A toy brand wants a walking robot with an infrared remote for children from 18 months, to be made for it under contract. A toddler should be able to press one large key and see the robot walk forward, or whirl its upper body round and round. After a whirl the robot must come to rest facing forward. Its eyes and chest light up. It plays sounds, and records and repeats the child's voice. A child can pose its arms, and they stay put.

The robot turns while it plays, so it must obey the remote from the front, from both sides and from behind. In the shop, customers press its chest for lights and sound, but it must not move in its pack.

It is used indoors, on hard floors and thin carpet. Children will twist the body, hold the legs and lift it by the head. Robot and remote run on AA cells (IEC LR6, up to 14.5 x 50.5 mm), behind doors that open only with a tool.

The maker is a contract moulder of plastic toys. Its moulds may have two side slides at most, and assembly is by hand, with screwdrivers and small presses.

| Need | Target or limit |
|---|---|
| Yearly volume | 60,000 sets |
| Robot, arms hanging | at most 220 high, 200 wide, 100 mm deep |
| Remote | at most 135 x 95 x 45 mm |
| Robot and remote with cells | at most 600 g |
| Robot's supply | 4.5 V, 3 W in play |
| Walking, hard floor, fresh cells | at least 20 mm/s |
| Whirling, fresh cells | at least 50 rpm, without end |
| Pull on an arm or leg | 70 N, nothing comes off |
| Upward pull on the head | 90 N, nothing comes off |
| Stability | does not tip on a 10 degree slope |
| Shop mode | works after a year on the shelf |

# The design

## What the brief loads

Endless whirling rules out ordinary wires across the waist. The 70 N pull is far above any load in play: at the floor, 66 mm below the hip, it puts 70 x 66 = 4.6 N m on a hip. Five AA cells weigh 5 x 23 = 115 g, which leaves 485 g for the rest. That suits thin shells and plastic gears.

## Everything electric turns with the torso

Three AA cells need a bay about 54 x 45 mm, and the pelvis is only 30 mm wide. So cells, motor and main board sit in the torso, and only a shaft passes down through the waist.

| Choice | Alternative | Why it loses |
|---|---|---|
| One motor; its direction selects the motion | A second motor in the pelvis | Needs slip rings at the waist |
| Feet shuffle on one-way rollers | Feet that lift | Each sole's inner edge is 31.3 - 21.8 = 9.5 mm off centre, so the body must lean that far at every step |
| Soles kept level by links | Foot fixed to the leg | At 9.8 degrees of swing, a roller 28.5 mm from the ankle rises or dips 4.9 mm |
| Notch and switch find "forward" | Timed stop | At 60 rpm, an error of 0.1 s is 36 degrees |

The price of one motor is that each motion runs in one direction only.

## One motor, two outputs

A 130-size motor (20.1 x 15.1 x 25 mm, 9,500 rpm unloaded) drives module 0.5 gears of 8:28, 10:32 and 10:36, which is 40.3:1. The last cluster carries a 12-tooth sun. A 13-tooth idler on a swing arm is braked by a wave washer, so the sun carries it round 32 degrees to one output or the other:

- Walking: a 30-tooth gear on the central shaft, 101:1 in all.
- Whirling: a transfer pinion that rolls round a 40-tooth gear held by the waist post, 134:1.

At 8,000 rpm these give 79 rpm at the crank and 60 rpm at the waist. With a stall torque near 2 mN m, the motor has 2 x (1 - 8,000/9,500) = 0.32 mN m at that speed. With efficiencies of 0.65 in the gearbox and 0.9 in each of three more meshes, the waist gets 0.32 x 134 x 0.65 x 0.73 = 0.020 N m. Running drag must stay below that. At half the stall torque the waist gets 0.064 N m.

## A shuffle that goes forward

A mitre pair turns the crank axle 9.4 mm below the hips. Two opposed pins with 1.6 mm of throw run in slots in the legs, and swing them asin(1.6/9.4) = 9.8 degrees each way. An ankle 40 mm below the hip moves 6.8 mm each way. Pawls stop the heel rollers from turning back, so one crank turn moves the body up to 4 x 6.8 = 27 mm.

The ratchet has ten teeth, so a foot may roll back 6.5 x 0.628 = 4.1 mm before it holds. With that slack on both feet 19 mm a turn is left, or 25 mm/s; play in the joints takes a little more.

Two 40 mm links in each leg, 14 mm apart, keep the sole level.

## Facing forward, and being held by a child

A sprung plunger drops into a notch in the waist post, and its tail works the home switch. It must hold the torso against the walking shaft's reaction, yet let a whirl start. It is estimated to let go at 0.04 to 0.055 N m, under the 0.064 N m above.

One 8 N spring shuts two face-tooth clutches with 60 degree flanks. With friction of 0.15, the waist's slips at 8 N x 7.7 mm x tan 68.5° = 0.16 N m, and the walking clutch, at 4.15 mm, at just under 0.09 N m. They protect the gears when a child twists the body or forces a leg.

## Holding on at 70 and 90 N

- **Hip stub.** Its 5 mm journal sees 4,620/12.3 = 376 MPa, so it is bolt steel. At 4 mm it would see 735 MPa. Its 11.5 mm socket in the nylon post peaks at 6 x 4,620/(5 x 11.5²) = 42 MPa, close to what damp nylon bears.
- **Crank pin.** A leg pulled forward turns the crank to dead centre and locks there. The pin takes 70 x 40/9.4 = 298 N. With 1.73 mm of lever its 5 mm section sees 43 MPa, and acetal yields near 65.
- **Arm.** Its 14 mm hollow peg has flanges trapped in the torso's seam. A rubber ring squeezed from 1.5 to 1.2 mm is to hold the pose.
- **Head.** Flanges of 28 mm grip a shelf in the torso's back, which has two gussets below and two stays above.

## Materials and moulds

| Pieces | Material | Process, and what it asks |
|---|---|---|
| Head, torso, pelvis, limbs, feet, remote, gearbox | ABS | Injection moulded; walls mostly 1.5 to 2 mm, parted on the seams |
| Visor, eyes, chest panel, windows | PC | Injection moulded; most are gated on hidden flanges |
| Gears, cranks, links, rollers, pawls | Acetal | Injection moulded; most gear teeth lie in one mould half |
| Waist post | PA6 | Injection moulded with two slides; journal 0.2 mm under size, as nylon swells |
| Tyres | TPE | Moulded |
| Key pads | Silicone | Moulded onto bought carbon pills |
| Central shaft, pins, plunger, roller axles | C10C steel | Cold headed or cut from wire, knurled where pressed in |
| Hip stubs, crank axle | 23MnB4 steel | Cold headed, with hexagons that drive |
| Cell contacts | Nickelled spring steel | Stamped |
| Springs | Spring steel | Wound |
| Boards | FR4 | Populated and reflowed |

At 60,000 sets moulds pay for themselves, and bosses, spigots and bearings come with the shells. Motor, speaker, microphone, switches, O-rings, gear pins and screws are bought.

## Hearing the remote, and the leads

One receiver looks out through the front of the crest. A second looks up into a red polycarbonate pipe, whose 45 degree cone turns light from both sides and the rear down onto it. Six leads pass the hollow neck; the robot's other leads stay inside the torso or the head. A three-way switch gives off, shop mode and play, and only play feeds the motor.

The remote has keys of 42, 30 and 30 mm over two AA cells.

## Building and opening it

1. Close the arms, and each leg round its foot and links.
2. Press the hip stubs into the post, set the gearbox case on it, and load the central shaft and clutches. Press the mitre gear on from below.
3. Drop in the other gears and the motor, and screw on the lid.
4. Fit the cranks and pelvis shells, and press on the legs.
5. Screw the gearbox to the torso's back, lay in head, arms and chest, and close the torso with four screws.

The user opens only the cell doors, each held by two hooks and a captive screw. Four screws open the torso for repair. The legs are pressed on for good.

## Check against the brief

- **Volume:** not shown; cavities and hand assembly time for 60,000 sets have to be worked out. No mould needs more than two slides.
- **Robot's size:** met, 200 high, about 176 wide and 88 mm deep over the switch lever, or 94 mm in full stride (limits 220, 200 and 100).
- **Remote's size:** met, about 120 x 81 x 40 mm over the keys' signs (limits 135 x 95 x 45).
- **Mass:** met by estimate, 430 + 110 = 540 g of 600; to be weighed.
- **Supply:** 3 x 1.5 = 4.5 V, met. 3 W allows 0.67 A on average; to be tested.
- **Walking:** 25 mm/s with the worst ratchet slack and 36 with none, before joint play and slip; to be tested, on thin carpet too, where soles only 1.5 mm up may drag.
- **Whirling:** 60 rpm if drag stays under 0.020 N m; to be tested.
- **70 N on limbs:** to be tested; the nylon hip socket is the weak spot, with hardly any margin, so the post should first go to glass-filled nylon.
- **90 N on the head:** to be tested.
- **Slope:** rollers 28.5 mm behind the axis, less about 6 mm for the cells' offset, allow a centre of mass 22.5/tan 10° = 128 mm up. The estimate is 95 mm; to be tested.
- **Reception from all sides:** to be tested.
- **Rest facing forward, arms' pose:** to be tested; the motor may overrun the notch, and the rings' friction isn't worked out.
- **Lights, sounds, recording:** the boards are drawn bare; their components and the controller's software have yet to be designed.
- **From 18 months:** small parts and loudness are to be tested to the buyer's toy standards.
- **Shelf year:** 20 µA for 8,760 h takes 0.18 Ah, a small part of a cell's charge. The current is to be tested. Presses come on top, at up to 0.4 A; the buyer must say how many to expect.

Two trade-offs remain. A held torso stalls the motor below the clutch's 0.16 N m, so the controller must cut it after 3 s; its heat after repeated presses is to be tested. If the legs are held, the torso leaves its notch before the walking clutch slips, and must whirl home before the robot walks again; whether that will do is a question for the buyer.

design.py (build123d, millimetres) builds the pieces and their assembly, and ends with product, the parts list, where each made piece names the folder of its shop programs. Its other words: bodies: what moves as one, the first standing still; joins: how the copies of a body hold; joints: a tree, each at 0 in the pose drawn; stops: copies that meet at the end of a range; loops: pins that close a linkage; couples: gears, screws, belts and cables; followers: pushed along until they touch; rolls: how it runs on the floor; springs: their two ends; cables: drawn only; order: each copy with the way it comes from, and how far; show: about six seconds of the product at work; along: threaded on before the wire is fixed; beside: lies by the product; pushed: stays until it is moved on; bends: pressed aside as the other moves; yearly: how many are made in a year; spec: the ratings, loads, sizes and flows of such a product; drives: what moves each axis; tolerances: datums, sizes and fits that matter, by piece. Part 1 of 4:

FILE: design.py
"""Walking and whirling toddler robot with its infrared remote.

The robot faces -y and whirls about z. Its shells are cut from one set of master surfaces and share that frame, with
heights from the floor; limbs are drawn for the left side (+x). All other pieces stand on their own origins.
"""

import math
from bisect import bisect
from functools import cache
from itertools import accumulate

from build123d import *


FRONT, REAR = -1, 1
INNER, OUTER = -1, 1
SIDES = (1, -1)

# Mouldings
WALL = 2
LIMB_WALL = 1.8
DRAFT, PIN_DRAFT = 0.8, 0.6
WINDOW_DRAFT = 1
LINE_W, LINE_DEEP = 0.7, 0.4  # engraved panel lines
WINDOW_GAP, KEY_GAP, SIGN_PROUD = 0.12, 0.25, 0.7
FLANGE_W, FLANGE_T, FLANGE_GAP, LENS_RIM = 1.3, 1.7, 0.1, 1.7  # behind every lens and key

# Tapping screws: thread, length, head, head height, pilot hole
BIG = (2.6, 8, 4.9, 2.16, 2)
SMALL = (2.2, 6.5, 4.2, 1.83, 1.7)
LONG = (2.2, 16, 4.2, 1.83, 1.7)
CAPTIVE, CAPTIVE_NECK = (2.2, 7.5, 4.2, 1.83, 1.7), (1.6, 2)  # the doors' screws, whose necks keep them in the doors
SPIGOT, SEAT = 1, 2.8  # a boss enters its mate so far, and the head bears so far from the seam

LEG_SEAM = 30.5


def centred(*rows):
    """Rows (height, half width, half depth, fullness) of a body that is symmetric both ways."""
    return tuple((z, -w, w, -d, d, n) for z, w, d, n in rows)


def across(*rows):
    """Rows (height, inner x, outer x, half depth, fullness) of a body that parts into front and rear."""
    return tuple((z, x0, x1, -d, d, n) for z, x0, x1, d, n in rows)


def along(*rows):
    """Rows (height, inner x, outer x, half depth, fullness) of a body that parts on the leg's seam."""
    return tuple((z, -d, d, x0 - LEG_SEAM, x1 - LEG_SEAM, n) for z, x0, x1, d, n in rows)


def lying(*rows):
    """Rows (height, half width, front y, rear y, fullness) of a body that is moulded upright."""
    return tuple((z, -w, w, y0, y1, n) for z, w, y0, y1, n in rows)


def flipped(nodes):
    """An outline's twin on the other side."""
    return tuple((-u, v) for u, v in reversed(nodes))


def both(*half):
    """A symmetric outline from its +x half, bottom to top."""
    return half + flipped(half)


def oblong(u, v, wide, high):
    """An outline with round ends."""
    r = min(wide, high) / 2
    du, dv = wide / 2 - r, high / 2 - r
    turns = [math.radians(15 + 30 * k) for k in range(12)]
    return tuple((u + math.copysign(du, math.cos(t)) + 1.035 * r * math.cos(t), v + math.copysign(dv, math.sin(t)) + 1.035 * r * math.sin(t)) for t in turns)


def polar(radius, angle, centre=(0, 0)):
    return centre[0] + radius * math.cos(math.radians(angle)), centre[1] + radius * math.sin(math.radians(angle))


def bearing(a, b):
    return math.degrees(math.atan2(b[1] - a[1], b[0] - a[0]))


def meeting(a, from_a, b, from_b):
    """The point so far from a and from b, left of the way from a to b."""
    d = math.dist(a, b)
    return polar(from_a, bearing(a, b) + math.degrees(math.acos((from_a**2 + d**2 - from_b**2) / (2 * from_a * d))), a)


# Head
HEAD = centred((131, 8, 7, 2.2), (133.5, 25, 20.5, 2.2), (142, 34, 25.5, 2.3), (156, 36.5, 28.5, 2.3), (173, 34.5, 27.3, 2.3), (186, 27, 21, 2.3), (194, 13, 10, 2.2), (195, 2, 1.5, 2.2))
CREST = centred((181, 12.3, 20.5, 5), (190, 10.5, 19.8, 4.5), (196, 9.7, 14.5, 3.6), (199.6, 6.5, 7, 2.8), (200, 1.5, 1.5, 2.4))
VISOR = both((7, 141.2), (18, 144), (24.5, 149), (27.3, 158), (28.3, 165.5), (27.8, 169), (23, 170), (9, 171.2))
EYE_X, EYE_Z, EYE_W, EYE_H = 9.8, 156.4, 8.2, 18.4
BROW = both((4, 179.5), (9.5, 179.1), (11.8, 178.6), (11, 180.3), (9, 181.4), (4, 181.8))
CHIN = both((5, 136.3), (13, 137.3), (16.5, 138.6), (18.3, 141.4), (15.5, 140.2), (6, 138.5))
CREST_WINDOW = both((3, 187.5), (6.8, 187.4), (8, 187.5), (7.6, 189.6), (6, 191.6), (2.5, 192.3))
CREST_RIBS = (188.9, 190.5)
SIDE_WINDOW_Y, SIDE_WINDOW_Z = 5.5, (193.8, 196.8)
REAR_WINDOW_X, PIPE_D, PIPE_END = 2.6, 4.2, 187.6
BROW_LINE = ((12.3, 178), (13.6, 175), (15.5, 173.2), (20, 172.8), (27, 172.3), (30, 173))
CHEEK_LINE = ((24.6, 145), (26.6, 147.5), (28.5, 151.8), (30, 152.6), (33.6, 154))
EAR_AT, EAR_TILT, EAR_D, EAR_OUT = (34.3, 0, 166.5), 9, 24, 7
EAR_BRIM_D, EAR_BRIM = 26.6, (-6.3, -4.8)
NECK_D, NECK_FLANGE_D, NECK_Z = 22, 28, (128.2, 130.2)
HEAD_SCREWS = [(s * x, z) for x, z in ((27.5, 146.5), (13.5, 185.5)) for s in SIDES]
HEAD_BOARD_Y, HEAD_BOARD_SCREWS = -7.4, [(s * 16.5, 176) for s in SIDES]
SPEAKER_Z, SPEAKER_Y, SPEAKER_D, SPEAKER_RIM, STRAP_HOLES, STRAP_T = 163, 18.4, 28, 1.1, 19, 1.6
GRILLE_D, GRILLE_RINGS = 2.4, ((0, 1), (4.6, 6), (9.2, 12))

# Torso
TORSO = centred((68, 22, 13.5, 2.7), (78, 31.8, 18.5, 2.8), (84, 36, 25.5, 2.9), (96, 41.5, 31.5, 3), (108, 45, 34, 3.1), (122, 47.3, 34, 3.3), (131, 47.3, 25.5, 3.3), (141, 45.5, 17, 3.2), (146.6, 39, 8, 2.9), (147.3, 33, 2, 2.6))
GUARD = across((93, 40, 45, 2.5, 2.4), (94, 36, 48.5, 9, 2.8), (104, 36, 54, 15, 3.2), (118, 39, 59.5, 19.5, 3.2), (133, 43, 63, 19.5, 3), (143.5, 45, 62, 15.5, 2.6), (149.4, 48.5, 58, 8, 2.3), (150, 52.4, 54, 1.2, 2.2))
WAIST_Z, SADDLE_GAP = 70.9, 0.3
BELT_LINES = (((-30.3, 79.2), (-15, 78.4), (15, 78.4), (30.3, 79.2)), ((-24.5, 74.8), (-13, 73.6), (13, 73.6), (24.5, 74.8)))
CHEST_LINE = ((32.3, 115), (39, 119.8), (44, 124.5))
GUARD_LINES = (((47.4, 133.3), (49.5, 136), (53.7, 137.8), (57.8, 136.2), (60, 133.4)), ((48, 138.3), (50, 140.6), (53.7, 142.2), (57.5, 141), (59.8, 138.8)))
COLLAR = both((8, 124.8), (19, 125.4), (26, 129), (32.5, 134.5), (35, 139.5), (33, 145), (29, 152), (10, 152))
PANEL = both((7, 84.3), (19, 87), (28.5, 91.5), (31, 100), (32, 110), (31, 114), (26, 115.2), (15, 116.8), (12.2, 117.2), (10.5, 119.5), (6, 120))
PANEL_PROUD, PANEL_RINGS, PANEL_RING_D = 1, ((24.8, 106.5), (23.6, 99)), 5.4
PANEL_LINE = ((-24, 113.4), (-13, 115.2), (13, 115.2), (24, 113.4))
RECORD_AT, RECORD_D, RECORD_PROUD = (35.8, 119.8), 11.2, 2
MIC_AT, MIC_PORT = (-35, 121.2), 1.4
MIC_D, MIC_H, MIC_Y = 6, 2.7, -22.6
PACK = both((8, 78.2), (24, 78.2), (30.2, 78.5), (34, 86), (39.5, 98), (39.5, 119), (35.5, 131.5), (32.5, 137), (22, 137.2), (13, 137.6), (6, 145.2))  # the hump that holds the cells
BACK_Y = 45
TORSO_SCREWS = [(s * x, z) for x, z in ((20.6, 78.4), (39.3, 136)) for s in SIDES]
BOARD_T = 1.6
MAIN_BOARD_Y, MAIN_BOARD_SCREWS = -17, [(s * 22.5, 121.4) for s in SIDES]
PANEL_PAD, PANEL_GUIDES = (0, 102), [(s * 21, 111) for s in SIDES]
PAD_D, PAD_H, PILL_GAP, KEY_TRAVEL, GUIDE_D = 8, 4, 0.6, 1, 2.2  # a key makes contact 0.4 before its stop
PILL_D, PILL_T = 3.5, 0.5
SWITCH_AT, SWITCH_Y, SWITCH_EARS, SWITCH_STEP = (33.6, 111), 36.5, 7.8, 2  # off, try-me, play
GUSSET_X, GUSSET_Z, STAY_Y, STAY_TOP = 16.4, 123, 2, 140  # gussets under the neck's shelf, and stays from it up to the hump's roof

# Cell bays, for IEC LR6 (AA) cells of 14.5 x 50.5 at most
CELL_D, CELL_L, CELL_PITCH, CELL_DEEP = 14.3, 50.3, 14.8, 9.3
BAY_L, BAY_DEEP, BAY_WALL, BAY_FLOOR = 54.4, 16.7, 2.3, 1.5
DOOR_T, DOOR_LEDGE, DOOR_EAR, DOOR_SEAT, HOOK_X, HOOK_W = 1.8, 1.2, 6.3, 2, 12, 6
CONTACT_T, CONTACT_W, CONTACT_TOP, LEAF_W, LEAF_L = 0.2, 12, 2, 6, 7.7
LEAF_ANGLE, LEAF_FREE = 16, 8  # as a leaf sits, and how much further it is bent, to press on cells of 49.2 to 50.5
BARB, BARB_Y = 0.3, (1, 2.2)  # they bite into the bay's ribs, so that a contact stays in with the door off
TORSO_BAY = Plane((0, BACK_Y, 108.8), x_dir=(-1, 0, 0), z_dir=(0, 1, 0))

# Arms
SHOULDER_AT, SHOULDER_TILT, ARM_POSE = (56.4, 0, 115.7), 18, 5
SLEEVE = centred((-20, 3, 2.5, 2), (-18.5, 11, 9.5, 2), (-10, 18.3, 15, 2.1), (-3, 19.3, 15.6, 2.1), (3, 19, 15, 2.1))
UPPER_ARM = across((-29.5, -11, -6, 2.5, 2), (-28, -19, 0, 9.5, 2), (-19, -25, 11.5, 16, 2.1), (-8, -22, 17.5, 17, 2.1), (0.5, -18, 18.5, 15.5, 2.1), (3.5, -10, 11, 9, 2.1), (4, -2, 3, 2, 2))
FOREARM = across((-36, -20, -2, 13, 2.4), (-23, -23.5, 9, 16, 2.4), (-12, -23, 17, 17.5, 2.4), (-3, -21.5, 20, 18, 2.4), (0.4, -20, 20, 17.3, 2.4), (2, -12, 12, 11, 2.3))
FIST = across((45.8, 53, 66, 2.5, 2.4), (46.6, 45.5, 74, 11, 2.7), (52, 43.5, 76.5, 13.5, 2.7), (60, 46, 76.3, 12.8, 2.6), (66, 52.5, 75, 11, 2.4), (74, 54, 75, 10.5, 2.3))
SLEEVE_AT, UPPER_ARM_AT, FOREARM_AT = (SHOULDER_AT[0], SHOULDER_AT[2], 90 - SHOULDER_TILT), (63, 110, 45), (68, 91, 12)
WRIST_EDGE = ((40, 68.4), (52, 68.4), (60, 68.4), (64.5, 66.5), (68, 60), (71.5, 60), (77, 63), (90, 69))
FINGERS = ((49.8, 48.6, 5, 9), (56.5, 46.8, 4.6, 10), (63.3, 46.8, 4.4, 10), (69.3, 48.2, 4.2, 8.5))  # x, z, radius, half length
THUMB = (49.3, 61.3, 4.8, 13)
ARM_RINGS, ARM_RING_D = ((76.3, 106.3), (77, 98.7)), 6
SLEEVE_LINE = ((55.5, 101.5), (62, 108), (66.5, 117), (67.8, 128))
WRIST_LINE = ((68, 63.4), (69.5, 66.5), (71, 69.4), (75, 70.6), (79, 71.4))
KNUCKLE_LINES = (((55.3, 66), (53.5, 61.5), (51.6, 56.5), (55.5, 53.4), (63, 50.7), (72.5, 50.6)), ((49.6, 55.4), (54.2, 51.3), (63, 48.5), (71.5, 48.5)))
THUMB_LINE = ((47.7, 58.6), (47.2, 61.3), (47.7, 64))
PEG_D, PEG_FLANGE_D, RING_CORD, RING_ROOM, RING_LEAD = 14, 19, 1.5, 1.2, 0.4
ARM_SCREWS = [(68, 108), (63, 62)]

# Pelvis and legs
PELVIS = centred((48.8, 4, 2.8, 3), (49.1, 10, 8, 3.2), (53, 14, 12, 3.7), (62, 14.3, 13, 4), (72, 15.2, 14.2, 4))
PELVIS_TOP = 69.7
PLAQUE = both((3, 60.5), (7, 60.5), (8, 61.5), (10, 68), (10.3, 69), (9, 69), (3, 69))
HIP_Z, CRANK_Z, ECCENTRIC, ANKLE_Z, STRIDE = 66, 56.6, 1.6, 26, 10  # the legs swing 10 degrees each way
CHEEK_X, CHEEK_W, BEAM_Z, BEAM_FOOT, HUB_X = (11, 14), 11.8, 62.3, 5.6, 15.25
PELVIS_SCREWS, PELVIS_SEAT, PELVIS_BOSS_Y = [(s * 8.2, 60.9) for s in SIDES], 7.6, -3.8
# Steel shafts drive by hexagons, and hold by knurled tips that are smaller than every bore that has to pass them
HEX, HEX_RUN, HEX_FIT, TIP_D, KNURL_FIT, RUN = 3, 0.08, 0.03, 2.5, 0.04, 0.1
CRANK_D, CRANK_HUB_D, CRANK_FLANGE, CRANK_PIN_D, CRANK_PIN_L, AXLE_HEX, AXLE_END = 8.4, 6, (10, 0.9), 5, 3.2, 10.8, 13.8
# A hip stub from the waist axis outward: knurled tip, hexagon in the post, journal, hexagon and knurled tip in the link carrier
STUB_X, STUB_ROOT, STUB_D, STUB_HEX, STUB_TIP = (3.5, 7.5, 15, 27.6, 33, 36.8), 4.5, 5, 4.2, 3.5
CARRIER_T, CARRIER_HUB, CARRIER_JOURNAL, CARRIER_END = 3, 7.4, 6.2, 37.2
LINK_Y, LINK_DROP, LINK_T, LINK_W, LINK_EYE, LINK_PIN, LINK_PIN_L = 7, 2, 3.2, 5, 6.4, 4, 33
LINK_X = STUB_X[3] + CARRIER_T + 0.2
# The thighs' tops stay 1 clear of the whirling torso in every stride
THIGH = along((39, 19, 40, 10.5, 2.3), (45, 16, 42.5, 12.8, 2.3), (54, 15.6, 43, 13.5, 2.3), (64, 17.7, 41.6, 13.8, 2.5), (70.4, 26.3, 38.8, 12, 2.6), (73.1, 29.8, 33, 2.5, 2.2))
SHIN = along((14, 9.4, 53.6, 22.3, 2.8), (24, 9.7, 53, 22.2, 2.8), (33, 11.8, 50, 20.8, 2.7), (41, 14.5, 46, 16.5, 2.4), (44, 17, 43.5, 13, 2.3), (45, 21, 39, 9, 2.3))
HUB = ((HUB_X, 60.3, 9.5), (LEG_SEAM, 59.8, 10.6))  # x, centre height, radius
CUFF_EDGE = both((4, 16.6), (11, 26), (17, 32.3), (22, 34), (30, 35))
ANKLE_DISC_Z, ANKLE_DISC_D, ANKLE_BOSS_D, TRUNNION_D = 29, 15, 9.6, 7.2
THIGH_RING, THIGH_BEADS, THIGH_DOTS = (-6.5, 64.5, 8), ((-2.2, 62), (-0.2, 60.2), (1.6, 58.4)), ((-8, 55.3), (-6.5, 49.8))
CAP_Z, KNEE_Z, KNEE_TAB = 60.4, 48.4, (-8.2, 49.4, 2.2, 4.4)
CAP_LINE = ((-3.4, 66.6), (2.4, 67), (8, 64.5), (11.5, 61.5))
SHIN_STEPS, SHIN_STEP = (35.3, 38.5), 1
LEG_SCREW, ANKLE_JOINT_X = (0, CRANK_Z), 42

# Feet
FOOT_X = 31.3
FOOT = lying((1.5, 17, -36, 35.5, 3), (1.8, 21.3, -40.3, 38.8, 3), (7, 22, -41.3, 39.8, 3), (14, 20.8, -40, 39, 3), (20.5, 18, -38, 37.3, 3), (25.5, 16.7, -28.5, 27.5, 2.8), (28, 15.4, -18.2, 17.6, 2.6), (33.5, 14, -15.6, 15.3, 2.5), (34.5, 9, -11, 11, 2.5))
SOLE_POCKET = lying((3.3, 18.8, -36.6, 35.7, 3), (14, 19, -36.8, 35.9, 3), (25, 19.2, -37, 36.1, 3))
SOLE_EDGE = ((-50, 19.4), (-36, 19.4), (-33, 18), (-30, 12), (-25, 7.5), (-15, 7.5), (14, 7.5), (24, 7.5), (29, 12), (32, 18), (35, 19.4), (50, 19.4))
SOLE_WIDEST = 6.4
INSTEP_LINES = [flipped(half) + half for half in (((6, -31.5), (12, -27.5), (15, -21.5), (17.5, -20), (19.4, -21)), ((5, -22.3), (10, -20.8), (13, -18)))]
INSTEP_RING = (17.7, -25.3, 1.9, 5)
TOE_SLOTS = ((0, 15.6, 17, 4), (0, 9.8, 20, 4))
ROLLER_Y, ROLLER_D, ROLLER_HUB, ROLLER_W, TYRE_W = (-28.5, 28.5), 13, 8, 12, 7  # so far apart that it stands on a slope of 10 degrees
RATCHET_TEETH, RATCHET_R, PAWL_Y, AXLE_D, AXLE_L = 10, (3.6, 4.6), ROLLER_Y[1] - 9.4, 2, 20
RATCHET_W, PAWL_W, PAWL_BACK, PAWL_LIFT = 3.5, 2.5, (10, 6.8), 12  # a tooth lifts the pawl 5 degrees; it would go over centre at 52
FOOT_SCREWS, FOOT_JOINT_Z = [(15.6, -13), (-15.6, 13.4)], 7.2

# Drive: 8:28, 10:32 and 10:36 to the sun; from there 12:30 to the crank or 12:40 to the waist
MODULE, BACKLASH, PIN_D, PIN_RUN, PIN_FIT = 0.5, 0.07, 2, 2.1, 1.97
ADDENDUM, DEDENDUM, TIP_LIMIT = 1.05, 1.3, 1.2  # in modules
MESH_SET = 0.06  # centres lie so much closer, as the load opens them by the bearings' play: the least contact ratio is then 1.2
MOTOR_PINION, PINION, CLUSTER_WHEEL, SUN_WHEEL = (8, 0.45), (10, 0.3), (32, -0.3), (36, -0.3)  # teeth, profile shift
SUN, IDLER, TRANSFER, WALK, WAIST = (12, 0.15), (13, 0.1), (13, 0.15), (30, -0.1), (40, -0.15)
CROWN_TEETH, MITRE_MODULE, MITRE_TEETH, MITRE_H = 28, 0.8, 12, (3.1, 5.4, 5.65)  # from the apex to toe, heel and thrust face
MITRE_BACK_D, MITRE_HUB_D, MITRE_HUB_L = 6.4, 4.6, 3


def centres(a, b):
    return MODULE * ((a[0] + b[0]) / 2 + a[1] + b[1]) - MESH_SET


SUN_AT, CROWN_AT, DETENT_AT, SWING = (-16.3, 0.7), (-15, 14.8), polar(13.7, -45), 32
CLUSTER_AT = meeting(SUN_AT, centres(PINION, SUN_WHEEL), CROWN_AT, centres(PINION, CLUSTER_WHEEL))
SWING_R = centres(SUN, IDLER)
IDLER_AT = meeting((0, 0), centres(IDLER, WALK), SUN_AT, SWING_R)
SWING_FROM = bearing(SUN_AT, IDLER_AT)
TRANSFER_AT = meeting((0, 0), centres(TRANSFER, WAIST), polar(SWING_R, SWING_FROM - SWING, SUN_AT), centres(IDLER, TRANSFER))
POST_FOOT, POST_NECK_D, POST_D, POST_BORE, POST_FLANGE_D, POST_FLANGE, POST_STEP_D, POST_TOP = (66.3, 67.8), 18, 20, 13.6, 32, (81, 83.3), 18, 85.5
# Nylon swells in room air: the post's journal and step are moulded so much under size, and its right cheek is recessed for the crank's flange
JOURNAL_SWELL, STEP_SWELL, RECESS_D, RECESS_DEEP = 0.2, 0.1, 10.6, 0.35
WAIST_GEAR_Z, DOG_Z, WALK_Z = (85.6, 89.2), (89.2, 92.4), (92.5, 95.7)
SHAFT_D, SHAFT_HEAD, SHAFT_HEAD_Z, SHAFT_TOP = 3.5, (6.2, 1), 104.5, 109
CLUTCH_TEETH, CLUTCH_H, WAIST_CLUTCH_R, WALK_CLUTCH_R = 8, 0.7, (7, 8.4), (3, 5.3)
ARM_Z, IDLER_Z, SUN_Z, CLUSTER_Z, CROWN_Z, TRANSFER_Z = (90, 92.4), (92.45, 95.7), (92.5, 97, 99.2), (96.7, 99.6, 101.6), (99.3, 102, 103.4), (86.2, 96.6)
GEAR_HUB, CROWN_HUB, CROWN_HUB_D = 0.3, 1.2, 6.4
TAIL_R, TAIL_W, STOP_D, STOP_L, ARM_W, ARM_HUB = 4.8, 3, 2, 6.5, 4.6, 2
IDLER_PIN_D, WASHER_D, WASHER_H, IDLER_HEAD = 2.5, 4.6, 0.5, 0.6
MOTOR_X, MOTOR_Z, MOTOR_D, MOTOR_FLATS, MOTOR_L, MOTOR_BOSS = -3.5, 106.3, 20.1, 15.1, 25, 6.1
CASE_X, CASE_Y, CASE_T, CASE_R, WELL_Z, FLOOR_Z, HUMP_Z = (-34.3, 26.8), (-15.9, 26.4), 1.5, 7, 83.45, 94, 115.5
CASE_SCREWS = [(-30.1, -11.7), (22.6, -11.7), (-30.1, 22.1)]
LUGS, LUG_Y, LUG_W = {"case": (21, 89.5), "lid": (-22.5, 113.5)}, (19, 20.8), 8  # they are screwed to the torso's back
WELL = ((13.5, 0), (11.5, 8.5), (4, 13), (-6, 12.5), (-13, 8.3), (-20, 7.7), (-24.8, 1.7), (-22.5, -3.8), (-16.5, -9), (-13.8, -14.3), (-5, -14.3), (3, -13.5), (9, -13.5), (13.5, -9))
HUMP_X, HUMP_Y = -14.4, 3
LID_TOP, PIN_TOP, LONG_PIN, SHORT_PIN = MOTOR_Z + CASE_T, 108.6, 24, 14
# The detent lets go at 0.04 to 0.055 N m with the waist's drag: twice what walking asks of it, and half of the whirl's stall on tired cells
PLUNGER_D, PLUNGER_TAIL, NOTCH_DEEP, NOTCH_FLANK, DETENT_Z = 3.4, 2, 1.3, 35, (92, 103)
NOSE_Z = POST_FLANGE[1] - NOTCH_DEEP + PLUNGER_D / 2 / math.cos(math.radians(NOTCH_FLANK))
HOME_BODY, HOME_HOLE, HOME_LEVER, HOME_LEVER_Z = ((-7.5, 1.5), 5.6, 3.2), -4.7, 6.5, 1.3  # from the lever's root
HOME_AT = (DETENT_AT[0] - HOME_LEVER, DETENT_AT[1])
HOME_SCREW = (HOME_AT[0] + HOME_HOLE, HOME_AT[1])
# Springs: wire, outside diameter, active coils, free length, fitted length
WALK_SPRING = (0.6, 5.6, 5.5, 13.1, SHAFT_HEAD_Z - WALK_Z[1])  # 8 N
DETENT_SPRING = (0.35, 3.2, 14, 15.6, DETENT_Z[1] - DETENT_Z[0])  # 2.2 N

# Remote, lying on its back with its window to +x: rows of y, left edge, right edge, share of the full height
REMOTE_AT, REMOTE_SEAM, REMOTE_TOP, REMOTE_BELLY = (128, 0, 0), 15, 22, 20
REMOTE = ((-60, -3, 3, 0.08), (-59, -17, 17, 0.45), (-50, -33, 32, 0.8), (-30, -41.5, 40, 0.96), (-6, -37.5, 41, 1), (20, -41.5, 39.5, 1), (44, -33, 32, 0.87), (59, -15, 15, 0.45), (60, -3, 3, 0.08))
REMOTE_KEYS = {"sound": (0, 22, 42), "whirl": (-17.6, -27, 30), "walk": (17.6, -27, 30)}  # x, y, diameter
KEY_PROUD, KEY_GUIDES = 2.4, 7.5
LAMP = (0, -8.5, 4, 11)
REMOTE_WINDOW = (-5, 44, 7)  # y, length, height
REMOTE_SCREWS = [(22.5, 39), (-22.5, 39), (0, -49)]
REMOTE_BOARD_Z, REMOTE_BOARD_SCREWS = 21.4, [(s * 24, 0) for s in SIDES]
REMOTE_POSTS = [(0, 22), (14.5, -26), (-14.5, -26)]  # they back the board under the keys
REMOTE_BAY = Plane((0, 0, 0), x_dir=(0, 1, 0), z_dir=(0, 0, -1))

# ---------------------------------------------------------------- sculpted bodies

FRAMES = {
    "leg": Plane((LEG_SEAM, 0, 0), x_dir=(0, 0, 1), z_dir=(1, 0, 0)),
    "remote": Plane((0, 0, REMOTE_SEAM), x_dir=(0, 1, 0), z_dir=(0, 0, 1)),
}
UPRIGHT = Plane((0, 0, 0), x_dir=(0, 0, 1), z_dir=(0, 1, 0))


def section(x, y0, y1, z0, z1, n, slope, side):
    """The outline across X: y0 to y1 wide on the parting, z0 to z1 high. n: 2 an ellipse, 4 nearly square. Both halves lean in by slope."""
    y, half, edges = (y0 + y1) / 2, (y1 - y0) / 2, []
    for high in {1: [z1], -1: [z0], 0: [z1, z0]}[side]:
        lean = min(slope * abs(high), 0.6 * half)
        turns = [k * math.pi / 200 for k in range(201)]
        rise = [abs(math.sin(t)) ** (2 / n) if 0 < k < 200 else 0 for k, t in enumerate(turns)]
        fine = [(y + (half - lean * r) * math.copysign(abs(math.cos(t)) ** (2 / n), math.cos(t)), high * r) for t, r in zip(turns, rise)]
        run = [0, *accumulate(math.dist(a, b) for a, b in zip(fine, fine[1:]))]
        spots = [(bisect(run, s := run[-1] * k / 12) - 1, s) for k in range(1, 12)]
        inner = [[a + (b - a) * (s - run[i]) / (run[i + 1] - run[i]) for a, b in zip(fine[i], fine[i + 1])] for i, s in spots]
        ways = [Vector(0, -lean, way * high).normalized() * (run[-1] / 12) for way in (1, -1)]
        edges.append(Edge.make_spline([(x, *p) for p in (fine[0], *inner, fine[-1])], ways, parameters=list(range(13)), scale=False))
    return Wire([*edges, Edge.make_line((x, y0, 0), (x, y1, 0))] if side else edges)


def rounded(nodes, times):
    """The fair curve that the nodes control: every corner between two of them is rounded off."""
    for _ in range(times):
        nodes = [nodes[0], *([u + (v - u) * t for u, v in zip(a, b)] for a, b in zip(nodes, nodes[1:]) for t in (0.25, 0.75)), nodes[-1]]
    return nodes


def fair(rows, count):
    """Sections along the rounded rows, closer together at the ends, each with its rate of change."""
    rows = rounded(rows, 5)
    run = [0, *accumulate(math.hypot(b[0] - a[0], *((v - u) / 2 for u, v in zip(a[1:5], b[1:5]))) for a, b in zip(rows, rows[1:]))]
    shares = [(t := k / (count - 1)) - 0.11 * math.sin(2 * math.pi * t) for k in range(count)]
    spots = [(min(bisect(run, s := run[-1] * t), len(run) - 1) - 1, s) for t in shares]
    return [([u + (v - u) * (s - run[i]) / (run[i + 1] - run[i]) for u, v in zip(rows[i], rows[i + 1])], [v - u for u, v in zip(rows[i], rows[i + 1])]) for i, s in spots]


def inset(row, rate, wall):
    """The section of the surface that lies wall inside this one."""
    leans = [math.atan2(rate[i] * (-1 if i % 2 else 1), rate[0]) for i in range(1, 5)]
    shift = math.sin(sum(leans) / 4)
    steps = [wall * max(1 - shift * math.sin(t), 0) / max(math.cos(t), 0.2) for t in leans]
    return [row[0] + wall * shift, *(row[i] + steps[i - 1] * (1 if i % 2 else -1) for i in range(1, 5)), row[5]]


@cache
def body(rows, wall=0.0, side=0, at=None, count=20, draft=1.5):
    """A smooth solid along rows (height, two edges on the parting, two across it, fullness). wall: so far inside the skin.
    side: only the half on that side of the parting; a room reaches a little past it. at: a frame's name, or x, z and tilt of the rows' origin."""
    wires = []
    for row, rate in fair(rows, count):
        x, y0, y1, z0, z1, n = inset(row, rate, wall)
        steep = min(math.hypot(1, max(abs(rate[1]), abs(rate[2])) / max(rate[0], 1e-6)), 4)
        mid = -side * 0.2 * bool(wall) if side else (z0 + z1) / 2
        if min(y1 - y0, 2 * (z1 - mid if side >= 0 else mid - z0)) > 1:
            wires.append(FRAMES.get(at, UPRIGHT) * Pos(0, 0, mid) * section(x, y0, y1, z0 - mid, z1 - mid, n, math.tan(math.radians(draft)) * steep, side))
    solid = Solid.make_loft(wires)
    return Pos(at[0], 0, at[1]) * Rot(0, -at[2], 0) * solid if isinstance(at, tuple) else solid


# ---------------------------------------------------------------- moulded features
# Each lies along the axis "x", "y" or "z"; u and v are the two other coordinates. It has its size at tip, and grows by its draft toward root.


def point(u, v, w, axis):
    return Vector({"x": (w, u, v), "y": (u, w, v), "z": (u, v, w)}[axis])


def growth(tip, root, draft):
    return abs(root - tip) * math.tan(math.radians(draft))


def peg(at, d, tip, root, axis="z", draft=DRAFT):
    """A round boss, or the pin that makes a hole."""
    plane = Plane(point(*at, tip, axis), z_dir=point(0, 0, root - tip, axis)).rotated(point(0, 0, 35, axis))
    if not draft:
        return Solid.make_cylinder(d / 2, abs(root - tip), plane)
    return Solid.make_cone(d / 2, d / 2 + growth(tip, root, draft), abs(root - tip), plane)


def bore(at, d, tip, root, axis="z"):
    return peg(at, d, tip, root, axis, 0)


def rib(us, vs, tip, root, axis="z", draft=DRAFT, corner=0):
    """A rib or block between two u and two v, or the steel that makes a pocket."""
    (u0, u1), (v0, v1), wires = sorted(us), sorted(vs), []
    for w, g in ((tip, 0), (root, growth(tip, root, draft))):
        wire = Wire.make_polygon([point(u, v, w, axis) for u, v in ((u0 - g, v0 - g), (u1 + g, v0 - g), (u1 + g, v1 + g), (u0 - g, v1 + g))])
        wires.append(Face(wire).fillet_2d(corner + g, wire.vertices()).outer_wire() if corner else wire)
    return Solid.make_loft(wires, ruled=True)


def block(xs, ys, zs):
    return Solid.make_box(*(abs(b - a) for a, b in (xs, ys, zs)), Plane((min(xs), min(ys), min(zs))))


def hexagon(flats, a, b, axis="z", at=(0, 0)):
    """So much across its flats, with two corners on u."""
    corners = [point(*polar(flats / math.sqrt(3), 60 * k, at), a, axis) for k in range(6)]
    return Solid.extrude(Face(Wire.make_polygon(corners)), point(0, 0, b - a, axis))


def curve(nodes, grow, w, axis):
    """A rounded open line, moved to the right of its run by grow."""
    points, moved = rounded(nodes, 2), []
    for k, (u, v) in enumerate(points):
        a, b = points[max(k - 1, 0)], points[min(k + 1, len(points) - 1)]
        moved.append(point(u + grow * (b[1] - a[1]) / math.dist(a, b), v - grow * (b[0] - a[0]) / math.dist(a, b), w, axis))
    return Edge.make_spline(moved, parameters=[0, *accumulate(math.dist(a, b) for a, b in zip(points, points[1:]))])


def contour(nodes, grow, w, axis):
    """A closed outline that runs anticlockwise, with a parabola round each node, moved outward by grow."""
    spans = []
    for a, b, c in ((Vector(nodes[k - 2]), Vector(nodes[k - 1]), Vector(nodes[k])) for k in range(len(nodes))):
        m, n = ((q - p).normalized().cross(Vector(0, 0, 1)) for p, q in ((a, b), (b, c)))
        poles = (a + b) / 2 + m * grow, b + (m + n) * (grow / (1 + m.dot(n))), (b + c) / 2 + n * grow
        spans.append(Edge.make_bezier(*(point(p.X, p.Y, w, axis) for p in poles)))
    return Wire(spans)


def prism(nodes, tip, root, axis="y", grow=0.0, draft=WINDOW_DRAFT):
    """A window, lens or pad with a rounded outline."""
    return Solid.make_loft([contour(nodes, g, w, axis) for w, g in ((tip, grow), (root, grow + growth(tip, root, draft)))], ruled=True)


def below(edge, tip, root, axis, lift=0.0, draft=WINDOW_DRAFT):
    """All that lies under a rounded edge line, which rises by its draft toward root."""
    wires = []
    for w, up in ((tip, lift), (root, lift + growth(tip, root, draft))):
        line = curve([(u, v + up) for u, v in edge], 0, w, axis)
        corners = [line @ 1, point(edge[-1][0], -20, w, axis), point(edge[0][0], -20, w, axis), line @ 0]
        wires.append(Wire([line, *(Edge.make_line(a, b) for a, b in zip(corners, corners[1:]))]))
    return Solid.make_loft(wires, ruled=True)


def stroke(nodes, tip, root, axis="y", wide=LINE_W):
    """A narrow blade along an open line."""
    a, b = (curve(nodes, g, tip, axis) for g in (wide / 2, -wide / 2))
    return Solid.extrude(Face(Wire([a, Edge.make_line(a @ 1, b @ 1), b, Edge.make_line(b @ 0, a @ 0)])), point(0, 0, root - tip, axis))


def ring(at, d, tip, root, axis="y", wide=LINE_W):
    return bore(at, d + wide, tip, root, axis) - bore(at, d - wide, tip, root, axis)


def loop(nodes, tip, root, axis="y", wide=LINE_W):
    """A narrow blade along a closed line."""
    outer, inner = (contour(nodes, g, tip, axis) for g in (wide / 2, -wide / 2))
    return Solid.extrude(Face(outer, [inner]), point(0, 0, root - tip, axis))


def turned(profile, plane=Plane.XY):
    """A body of revolution about the plane's normal, from points (radius, height)."""
    face = Face(Wire.make_polygon([(r * math.cos(1), r * math.sin(1), h) for r, h in profile]))
    return plane * Solid.revolve(face, 360, Axis.Z)


def half(solid, side, past=0.0):
    """What lies on one side of the seam y = 0."""
    return solid & block((-200, 200), (-side * past, side * 200), (-50, 250))


def beyond(plane, side, height):
    """All above a height on the plane, with the face drafted for the half on that side of y = 0."""
    tilt = Axis(plane.origin + plane.z_dir * height, plane.z_dir.cross(Vector(0, side, 0)))
    return (plane * block((-70, 70), (-70, 70), (height, height + 60))).rotate(tilt, WINDOW_DRAFT)


def engraving(blades, surface, inward):
    """The tools that sink lines into a surface; inward: a step into it."""
    return Compound(blades) - Pos(inward) * surface


def embossing(stamps, surface, outward):
    """Pads that stand a step proud of a surface."""
    return Compound(stamps) & (Pos(outward) * surface)


def nut_boss(at, screw, tip, root, axis, d=None):
    """A boss that a tapping screw cuts its thread in, cored down to the wall."""
    return peg(at, d or 2.15 * screw[0], tip, root, axis) - peg(at, screw[4] + 0.1, tip, root, axis, -PIN_DRAFT)


def spigot(at, screw, seam, way, axis):
    """The end of such a boss, which enters the other shell and sets the two in line."""
    d, low, top = 1.85 * screw[0], seam - way * 0.5, seam + way * SPIGOT
    plane = Plane(point(*at, low, axis), z_dir=point(0, 0, way, axis))
    h = abs(top - low)
    return turned([(screw[4] / 2 + 0.08, 0), (d / 2, 0), (d / 2, h - 0.25), (d / 2 - 0.25, h), (screw[4] / 2 + 0.12, h)], plane)


def head_boss(at, screw, seam, way, axis):
    return peg(at, screw[2] + 2.9, seam - way * 0.5, seam + way * 45, axis)


def head_well(at, screw, seam, way, axis, seat=SEAT):
    """The socket for a spigot, the screw's hole, and the well in which its head lies."""
    socket, hole, well = 0.925 * screw[0] + 0.1, screw[0] / 2 + 0.15, screw[2] / 2 + 0.25
    plane = Plane(point(*at, seam, axis), z_dir=point(0, 0, way, axis))
    return turned([(0, -1), (socket, -1), (socket, SPIGOT + 0.1), (hole, SPIGOT + 0.1), (hole, seat), (well, seat), (well + growth(seat, 45, DRAFT), 45), (0, 45)], plane)


def lens(plugs, flange, skin, inward=(0, 1, 0), proud=0.0, hollow=None, flange_t=FLANGE_T, signs=()):
    """What fills windows in a shell from behind: a face that follows the skin, and a flange that lies against the wall's inside."""
    inward, seat = Vector(inward), skin(WALL + FLANGE_GAP)
    with BuildPart() as part:
        add(flange & seat)
        add(Compound(plugs) & (Pos(inward * -proud) * skin(0)))
        for sign in signs:
            add(embossing([sign], skin(0), inward * -(proud + SIGN_PROUD)))
        add(Pos(inward * flange_t) * seat, mode=Mode.SUBTRACT)
        if hollow:
            add(hollow & (Pos(inward * -proud) * skin(WALL)), mode=Mode.SUBTRACT)
    return part.part


# ---------------------------------------------------------------- head

FACE_Y = (-30, -10)  # how far the face's windows reach
CHIN_BACK, CREST_BACK = -13.2, -14.8
EYES = [oblong(s * EYE_X, EYE_Z, EYE_W, EYE_H) for s in SIDES]
EYE_PLATE = both((5, 146), (13, 146), (15.6, 148), (15.6, 165), (13, 167), (5, 167))
EAR_PLANES = [Plane((s * EAR_AT[0], *EAR_AT[1:]), x_dir=(0, 1, 0), z_dir=(s * math.cos(math.radians(EAR_TILT)), 0, math.sin(math.radians(EAR_TILT)))) for s in SIDES]


def face(wall):
    return body(HEAD, wall, FRONT)


def crest(wall):
    return body(CREST, wall, FRONT, count=14)


def pane(outline, grow=-WINDOW_GAP):
    return prism(outline, *FACE_Y, grow=grow)


def neck(wall):
    """A bobbin that the torso's shelf grips; its flanges are coned for draft."""
    (low, high), r, rim = NECK_Z, NECK_D / 2, NECK_FLANGE_D / 2
    if wall:
        return bore((0, 0), NECK_D - 2 * wall, low - 4, 136)
    return turned([(0, low - 2), (rim, low - 1.6), (rim, low - 0.2), (r, low), (r, high), (rim, high + 0.2), (rim, 134.5), (0, 134.5)])


@cache
def head_skin(wall, side):
    return body(HEAD, wall, side) + [body(CREST, wall, side, count=14), half(neck(wall), side, 0.2 * bool(wall))]


def crest_slots(grow=0.0):
    """The crest's windows to both sides, and the one to the rear."""
    zs = SIDE_WINDOW_Z[0] - grow, SIDE_WINDOW_Z[1] + grow
    return block((-14, 14), (-SIDE_WINDOW_Y - grow, SIDE_WINDOW_Y + grow), zs) + block((-REAR_WINDOW_X - grow, REAR_WINDOW_X + grow), (0, 20), zs)


def head_notches(grow=0.0):
    """The openings on the seam: both ears, and the windows of the crest."""
    return [plane * bore((0, 0), EAR_D + 0.3 + 2 * grow, -6, 10) for plane in EAR_PLANES] + [crest_slots(0.1 + grow)]


def face_windows(grow=0.0):
    return [pane(w, grow) for w in (VISOR, BROW, CHIN, CREST_WINDOW)]


def ear_ribs(side):
    """They back the ears' brims."""
    return [plane * rib((s * 11.4, s * 16.5), (EAR_BRIM[0] - 1.7, EAR_BRIM[0] - 0.3), -side, side * 30, "x") for plane in EAR_PLANES for s in SIDES]


def make_head_front():
    with BuildPart() as room:
        add(head_skin(WALL, FRONT))
        add([nut_boss(at, BIG, 1, -30, "y") for at in HEAD_SCREWS] + [nut_boss(at, SMALL, HEAD_BOARD_Y - BOARD_T, -30, "y") for at in HEAD_BOARD_SCREWS], mode=Mode.SUBTRACT)
        add(ear_ribs(FRONT), mode=Mode.SUBTRACT)
    with BuildPart() as shell:
        add(head_skin(0, FRONT))
        add(engraving([stroke(line, -32, -4) for nodes in (BROW_LINE, CHEEK_LINE) for line in (nodes, flipped(nodes))], face(0), (0, LINE_DEEP, 0)), mode=Mode.SUBTRACT)
        add(room.part, mode=Mode.SUBTRACT)
        add(face_windows() + head_notches(), mode=Mode.SUBTRACT)
        add([spigot(at, BIG, 0, REAR, "y") for at in HEAD_SCREWS])
    return shell.part


def make_head_rear():
    """With the speaker's seat and grille."""
    centre = (0, SPEAKER_Z)
    with BuildPart() as seat:
        add(peg(centre, SPEAKER_D + 2.8, SPEAKER_Y - 0.9, 32, "y", 2))
        add([bore(centre, SPEAKER_D + 0.25, 10, SPEAKER_Y, "y"), peg(centre, SPEAKER_D - 3.8, 32, 10, "y", 2)], mode=Mode.SUBTRACT)
    with BuildPart() as room:
        add(head_skin(WALL, REAR))
        add([head_boss(at, BIG, 0, REAR, "y") for at in HEAD_SCREWS] + ear_ribs(REAR), mode=Mode.SUBTRACT)
        add([seat.part] + [nut_boss((s * STRAP_HOLES, SPEAKER_Z), SMALL, SPEAKER_Y - SPEAKER_RIM, 32, "y") for s in SIDES], mode=Mode.SUBTRACT)
    with BuildPart() as shell:
        add(head_skin(0, REAR))
        add(room.part, mode=Mode.SUBTRACT)
        add([head_well(at, BIG, 0, REAR, "y") for at in HEAD_SCREWS] + head_notches(), mode=Mode.SUBTRACT)
        add([bore(polar(r, 360 * k / n, centre), GRILLE_D, 20, 32, "y") for r, n in GRILLE_RINGS for k in range(n)], mode=Mode.SUBTRACT)
    return shell.part


def ear_room(grow=0.0):
    """Where the visor's flange gives way to the ears' brims."""
    return [block((s * (27.4 - grow), s * 32), (-13.7 - grow, -9), (158, 174)) for s in SIDES]


def eye_hollows(grow=0.0):
    return Compound([pane(eye, grow - LENS_RIM) for eye in EYES])


def make_visor():
    with BuildPart() as visor:
        add(lens([pane(VISOR)], pane(VISOR, FLANGE_W - 0.3), face, hollow=pane(VISOR, -LENS_RIM)))
        add([pane(eye, 0) for eye in EYES] + ear_room(), mode=Mode.SUBTRACT)
    return visor.part


def make_eye_lens():
    with BuildPart() as eyes:
        add(lens([pane(eye) for eye in EYES], pane(EYE_PLATE, 0), face, proud=0.4, hollow=eye_hollows()))
        add(engraving([loop(oblong(s * EYE_X, EYE_Z, EYE_W - 2.8, EYE_H - 2.8), *FACE_Y, wide=0.5) for s in SIDES], face(0), (0, 0.05, 0)), mode=Mode.SUBTRACT)
    return eyes.part


def make_brow():
    return lens([pane(BROW)], pane(oblong(0, 180.3, 26, 5), 0), face, proud=-0.3)


def flat_backed(plug, flange, skin, sunk, back):
    """A small insert, which lies a little under the skin."""
    with BuildPart() as part:
        add([flange & skin(WALL + FLANGE_GAP), plug & (Pos(0, sunk, 0) * skin(0))])
        split(bisect_by=Plane.XZ.offset(-back))
    return part.part


def make_chin():
    flange = both((5, 136.1), (13, 137.1), (17.6, 138.4), (19.6, 141.8), (18.2, 142.3), (15, 141), (6, 139.3))
    return flat_backed(pane(CHIN), pane(flange, 0), face, 0.3, CHIN_BACK)


def make_crest_window():
    sunk = 0.4
    with BuildPart() as window:
        add(flat_backed(pane(CREST_WINDOW), pane(oblong(0, 187.4, 12.6, 3.6), 0), crest, sunk, CREST_BACK))
        add(engraving([block((-9, 9), (FACE_Y[0], CREST_BACK - 1), (z - 0.25, z + 0.25)) for z in CREST_RIBS], crest(0), (0, sunk + 0.3, 0)), mode=Mode.SUBTRACT)
    return window.part


def make_crest_side_window():
    """A light guide: its cone of 45 degrees turns infrared from both sides and from behind down the pipe, onto the second receiver."""
    low, top = SIDE_WINDOW_Z
    with BuildPart() as window:
        add(body(CREST, count=14) & crest_slots())
        add(body(CREST, WALL + FLANGE_GAP, count=14) & block((-14, 14), (-SIDE_WINDOW_Y - 1.5, SIDE_WINDOW_Y + 1.5), (low, top - 0.6)))  # keeps it from sliding out
        add(peg((0, 0), PIPE_D, PIPE_END, low + 0.5))
        add(turned([(0, top - PIPE_D / 2), (PIPE_D / 2 + 1, top + 1), (0, top + 1)]), mode=Mode.SUBTRACT)
    return window.part


def make_ear():
    r, (low, high), t = EAR_D / 2, EAR_BRIM, LIMB_WALL
    with BuildPart() as ear:
        with BuildSketch(Plane.XZ):
            with BuildLine():
                Polyline((r - t, low), (EAR_BRIM_D / 2, low), (EAR_BRIM_D / 2, high), (r, high), (r - 0.15, 2))
                TangentArc((r - 0.15, 2), (r - 1.1, 3), tangent=(-0.02, 1))
                Line((r - 1.1, 3), (r - 1.2, 3.6))
                ThreePointArc((r - 1.2, 3.6), (r - 2, 5), (r - 3.6, 5.8))
                RadiusArc((r - 3.6, 5.8), (0, EAR_OUT), -30)
                Line((0, EAR_OUT), (0, EAR_OUT - t))
                RadiusArc((0, EAR_OUT - t), (r - 4, 4.05), 28.4)
                ThreePointArc((r - 4, 4.05), (r - 2.6, 2.9), (r - t - 0.15, 1))
                Line((r - t - 0.15, 1), (r - t, low))
            make_face()
        revolve(axis=Axis.Z)
    return ear.part


def make_speaker_strap():
    """Bears on the back of the speaker's rim."""
    with BuildPart() as strap:
        with BuildSketch():
            Circle(SPEAKER_D / 2 + 1.4)
            SlotCenterToCenter(2 * STRAP_HOLES, 6.5)
            Circle(SPEAKER_D / 2 - 1.6, mode=Mode.SUBTRACT)
            with Locations(*[(s * STRAP_HOLES, 0) for s in SIDES]):
                Circle(SMALL[0] / 2 + 0.2, mode=Mode.SUBTRACT)
        extrude(amount=STRAP_T)
    return strap.part


def board(outline, holes):
    """A bare circuit board; holes: (x, y, diameter)."""
    with BuildPart() as plate:
        with BuildSketch():
            Polygon(*outline, align=None)
            for x, y, d in holes:
                with Locations((x, y)):
                    Circle(d / 2, mode=Mode.SUBTRACT)
        extrude(amount=BOARD_T)
    return plate.part


BOARD_HOLE, GUIDE_HOLE = 2.5, GUIDE_D + 0.4
HEAD_BOARD_AT = Plane((0, HEAD_BOARD_Y, EYE_Z), x_dir=(1, 0, 0), z_dir=(0, -1, 0))
HEAD_BOARD = both((17, -10), (20.5, -6.5), (20.5, 23.4), (7.5, 23.4), (5.5, 25.4), (5.5, 35))
HEAD_PLUGS = {"neck": (0, -6.6), "speaker": (13, -6.6)}  # JST SH sockets
HEAD_BOARD_HOLES = [(x, z - EYE_Z, BOARD_HOLE) for x, z in HEAD_BOARD_SCREWS]


def make_head_board():
    """Carries the eyes' lamps, and on its tongue two infrared receivers: one looks ahead, one up into the crest's light guide."""
    return board(HEAD_BOARD, HEAD_BOARD_HOLES)


# ---------------------------------------------------------------- cell bays, on the door's outer face


def bay_width(cells):
    return cells * CELL_PITCH / 2 + 0.2


def cell_rows(cells):
    return [(k - (cells - 1) / 2) * CELL_PITCH for k in range(cells)]


def door_screw(cells):
    return 0, bay_width(cells) + DOOR_EAR


def bay_terminals(cells):
    """End and row of the plus and the minus terminal."""
    rows = cell_rows(cells)
    return ((-1) ** cells, rows[0]), (1, rows[-1])


def bay_bridges(cells):
    """End and middle of each contact that joins two cells in series."""
    rows = cell_rows(cells)[::-1]
    return [(-((-1) ** k), (a + b) / 2) for k, (a, b) in enumerate(zip(rows, rows[1:]))]


def bay_block(cells, less=0.0):
    """The bay's walls and floor as they stand inside the shell, with the boss of the door's screw."""
    x, y, at = BAY_L / 2 + BAY_WALL - 0.3 - less, bay_width(cells) + BAY_WALL - 0.3 - less, door_screw(cells)
    return rib((-x, x), (-y, y), -BAY_DEEP - BAY_FLOOR + less, 2, corner=1.2) + [peg(at, 10.6 - 2 * less, -5 + less, 2), peg(at, 4.8 - 2 * less, -9.6 + less, -3)]


def hook_slots(cells, grow=0.0):
    y = bay_width(cells)
    return [rib((s * (HOOK_X - HOOK_W / 2 - 0.2 - grow), s * (HOOK_X + HOOK_W / 2 + 0.2 + grow)), (-y - DOOR_LEDGE - 2.6 - grow, -y + 0.1), 0.05 - DOOR_T + grow, -BAY_DEEP - BAY_FLOOR - 1) for s in SIDES]

def bay_pocket(cells):
    """The cells' room with the slots for their contacts, and the door's rebate."""
    x, y, at = BAY_L / 2, bay_width(cells), door_screw(cells)
    walls = [(k - cells / 2) * CELL_PITCH for k in range(cells + 1)]
    rim = DOOR_LEDGE + 0.2
    with BuildPart() as pocket:
        add(rib((-x, x), (-y, y), -BAY_DEEP, 1))
        add([rib((s * (x - 1.85), s * (x - 0.7)), (v - 2.8, v + 2.8), -BAY_DEEP + 3, -BAY_DEEP - 1, draft=1) for s in SIDES for v in walls], mode=Mode.SUBTRACT)
        stop = (CELL_PITCH - CONTACT_W) / 2 - 0.1
        add([rib((s * (x - 1.5), s * (x + 1)), (v - stop, v + stop), -BAY_DEEP + 3, -BAY_DEEP - 1, draft=1) for s in SIDES for v in walls if not any(e == s and abs(m - v) < 1 for e, m in bay_bridges(cells))], mode=Mode.SUBTRACT)
        add(rib((-x - rim, x + rim), (-y - rim, y + rim), -DOOR_T, 1, corner=1.2))
        add([rib((-3.9, 3.9), (y, at[1]), -DOOR_T, 1), peg(at, 7.7, -DOOR_SEAT - 1.4, 1), bore(at, SMALL[4], -11, 0)])
        add([block((s * (x - 0.65), s * x), (v - 1.4, v + 1.4), (-BAY_DEEP - BAY_FLOOR - 1, -BAY_DEEP + 0.5)) for s, v in bay_terminals(cells)])
    return pocket.part


def door(cells):
    x, y, at = BAY_L / 2 + DOOR_LEDGE, bay_width(cells) + DOOR_LEDGE, door_screw(cells)
    with BuildPart() as plate:
        with BuildSketch():
            RectangleRounded(2 * x, 2 * y, 1.2)
            SlotCenterPoint((0, at[1] - 4), at, 7.4)
        extrude(amount=-DOOR_T)
        add(bore(at, 7.2, -DOOR_SEAT - 1.4, -1))
        add([bore(at, SMALL[2] + 0.4, -DOOR_SEAT, 1), bore(at, CAPTIVE_NECK[0] + 0.25, -5, 0)], mode=Mode.SUBTRACT)
        for s in SIDES:  # the hooks
            xs = s * (HOOK_X - HOOK_W / 2), s * (HOOK_X + HOOK_W / 2)
            add(block(xs, (-y - 1.7, -y + 2.8), (-DOOR_T - 1.5, -DOOR_T)))
    return plate.part


def make_torso_door():
    return door(3)


def make_remote_door():
    return door(2)


CONTACT_H = BAY_DEEP - CONTACT_TOP - 0.05
LEAF_ROOT, LEAF_SLOT, LEAF_R, TAB_W, TAB_L, TAB_HOLE = CONTACT_H - 2, 0.6, 1.2, 2.4, 3.9, 1
LEAF_BEND = math.radians(LEAF_ANGLE) * (LEAF_R + 0.5 * CONTACT_T)


def contact(leaves, tab):
    """A plate of spring strip with a lanced leaf for each cell; the leaves rise toward +z."""
    r, t, edge = LEAF_R, CONTACT_T, (leaves[-1] - leaves[0] + CONTACT_W) / 2
    with BuildPart() as plate:
        with BuildSketch():
            RectangleRounded(2 * edge, CONTACT_H, 0.5, align=(Align.CENTER, Align.MIN))
            for s in SIDES:
                Polygon(*[(s * (edge + x), y) for x, y in ((0, BARB_Y[0]), (BARB, BARB_Y[1]), (0, BARB_Y[1]))[::s]], align=None)
            if tab:
                Rectangle(TAB_W, 2 * TAB_L)
                with Locations((0, 1.2 - TAB_L)):
                    Circle(TAB_HOLE / 2, mode=Mode.SUBTRACT)
            with Locations(*[(x, LEAF_ROOT) for x in leaves]):
                Rectangle(LEAF_W + 2 * LEAF_SLOT, LEAF_L + LEAF_SLOT, align=(Align.CENTER, Align.MAX), mode=Mode.SUBTRACT)
        extrude(amount=t)
        for x in leaves:
            with BuildSketch(Plane.YZ.offset(x)):
                with BuildLine():
                    for radius in (r, r + t):
                        arc = CenterArc((LEAF_ROOT, r + t), radius, 270, -LEAF_ANGLE)
                        PolarLine(arc @ 1, LEAF_L - LEAF_BEND, 180 - LEAF_ANGLE)
                    Line((LEAF_ROOT, 0), (LEAF_ROOT, t))
                    Line(*[polar(LEAF_L - LEAF_BEND, 180 - LEAF_ANGLE, polar(radius, 270 - LEAF_ANGLE, (LEAF_ROOT, r + t))) for radius in (r, r + t)])
                make_face()
            extrude(amount=LEAF_W / 2, both=True)
    return plate.part


def make_cell_terminal():
    return contact([0], True)


def make_cell_bridge():
    return contact([-CELL_PITCH / 2, CELL_PITCH / 2], False)


def make_key_pad():
    """A silicone dome that springs a key back, moulded onto its carbon pill."""
    r, face = PAD_D / 2, PILL_GAP + PILL_T
    with BuildPart() as pad:
        add(turned([(0, face), (PILL_D / 2, face), (1.8, 2), (r - 1, 0.5), (r - 1, 0), (r, 0), (r, 0.7), (r - 0.45, 0.7), (2, 2.6), (2, PAD_H), (1, PAD_H), (1, PAD_H - 1.2), (0, PAD_H - 1.2)]))
    return pad.part


def make_carbon_pill():
    """Bridges two lands of the board."""
    with BuildPart() as pill:
        add(bore((0, 0), PILL_D, PILL_GAP, PILL_GAP + PILL_T))
    return pill.part


def key_stem(at, board_face, root, axis):
    """Sits in a key pad's socket."""
    return peg(at, 1.95, board_face + math.copysign(PAD_H - 1.2, root - board_face), root, axis)


def key_guide(at, board_face, root, axis):
    """A pin that runs in the board; its shoulder ends the key's travel."""
    way = math.copysign(1, root - board_face)
    return peg(at, GUIDE_D, board_face - way * BOARD_T, board_face + way * 2, axis) + peg(at, GUIDE_D + 1.3, board_face + way * KEY_TRAVEL, root, axis)


# ---------------------------------------------------------------- torso

SHOULDER_WAY = Vector(math.cos(math.radians(SHOULDER_TILT)), 0, -math.sin(math.radians(SHOULDER_TILT)))
SHOULDERS = [Plane((s * SHOULDER_AT[0], *SHOULDER_AT[1:]), x_dir=(0, 1, 0), z_dir=(s * SHOULDER_WAY.X, 0, SHOULDER_WAY.Z)) for s in SIDES]
CHEST_Y, COLLAR_Y, RECORD_Y = (-37, -15), (-35, -3), (-33, -18)  # how far the windows reach
BOARD_FACE = MAIN_BOARD_Y - BOARD_T


def trunk(wall, side=FRONT):
    return body(TORSO, wall, side, count=24)


@cache
def guard(wall, side):
    """The left shoulder guard, with a flat for the arm."""
    return body(GUARD, wall, side) - beyond(SHOULDERS[0], side, -wall)


def pack(wall):
    with BuildPart() as hump:
        add(prism(PACK, BACK_Y - wall, 8, grow=-wall))
        if not wall:
            fillet(hump.faces().sort_by(Axis.Y)[-1].edges(), 2)
    return hump.part


@cache
def torso_skin(wall, side):
    with BuildPart() as skin:
        add(trunk(wall, side) - beyond(Plane.XY.reverse(), side, -WAIST_Z - wall))
        add([guard(wall, side), guard(wall, side).mirror(Plane.YZ)])
        if side == REAR:
            add(pack(wall))
    return skin.part


def saddle(side, gap=SADDLE_GAP):
    """The head's room between the shoulders."""
    return body(HEAD, -gap, side)


def shoulder_bearing(grow=0.0):
    """A chamfer round it and a ramp from the seam lead the friction ring in as the shells close."""
    r, lead, rim = PEG_D / 2 + 0.125 + grow, RING_LEAD - WALL + grow, PEG_FLANGE_D / 2 + 0.3 + grow
    ramp = Face(Wire.make_polygon([(y, -rim, z) for y, z in ((0, lead), (4, lead - 0.7), (4, -3), (-4, -3), (-4, lead - 0.7))]))
    return turned([(0, -3.2), (r + 1, -3.2), (r + 1, lead - 1), (r, lead), (r, 2), (0, 2)]) + Solid.extrude(ramp, (0, 2 * rim, 0))


def torso_notches(grow=0.0):
    """The bearings on the seam: the waist's journal and both arms' pegs. The rib under the post's flange takes only thrust."""
    waist = [bore((0, 0), POST_D + play + 2 * grow, low, POST_FLANGE[0] + 1) for play, low in ((0.2, WAIST_Z - 2), (0.6, POST_FLANGE[0] - 4))]
    return waist + [plane * shoulder_bearing(grow) for plane in SHOULDERS]


def waist_rib(side):
    """The post's flange hangs on it when the robot is lifted. It joins the two lower screw bosses."""
    x = TORSO_SCREWS[0][0] - BIG[0] / 2 - 0.2
    return rib((-x, x), (POST_FLANGE[0] - 2, POST_FLANGE[0] - 0.4), -side, side * BACK_Y, "y", PIN_DRAFT)


def chest_windows(grow=0.0):
    return [prism(COLLAR, *COLLAR_Y, grow=grow), prism(PANEL, *CHEST_Y, grow=grow), peg(RECORD_AT, RECORD_D + 2 * grow, *RECORD_Y, "y", WINDOW_DRAFT)]


def torso_lines(side):
    """The belt lines, and the lines over each guard."""
    inward, reach = (0, -side * LINE_DEEP, 0), (side * 36, side * 5)
    chest = [CHEST_LINE, flipped(CHEST_LINE)] if side == FRONT else []
    over = engraving([stroke(line, *reach) for line in GUARD_LINES], guard(0, side), inward)
    return [engraving([stroke(line, *reach) for line in [*BELT_LINES, *chest]], trunk(0, side), inward), over, over.mirror(Plane.YZ)]
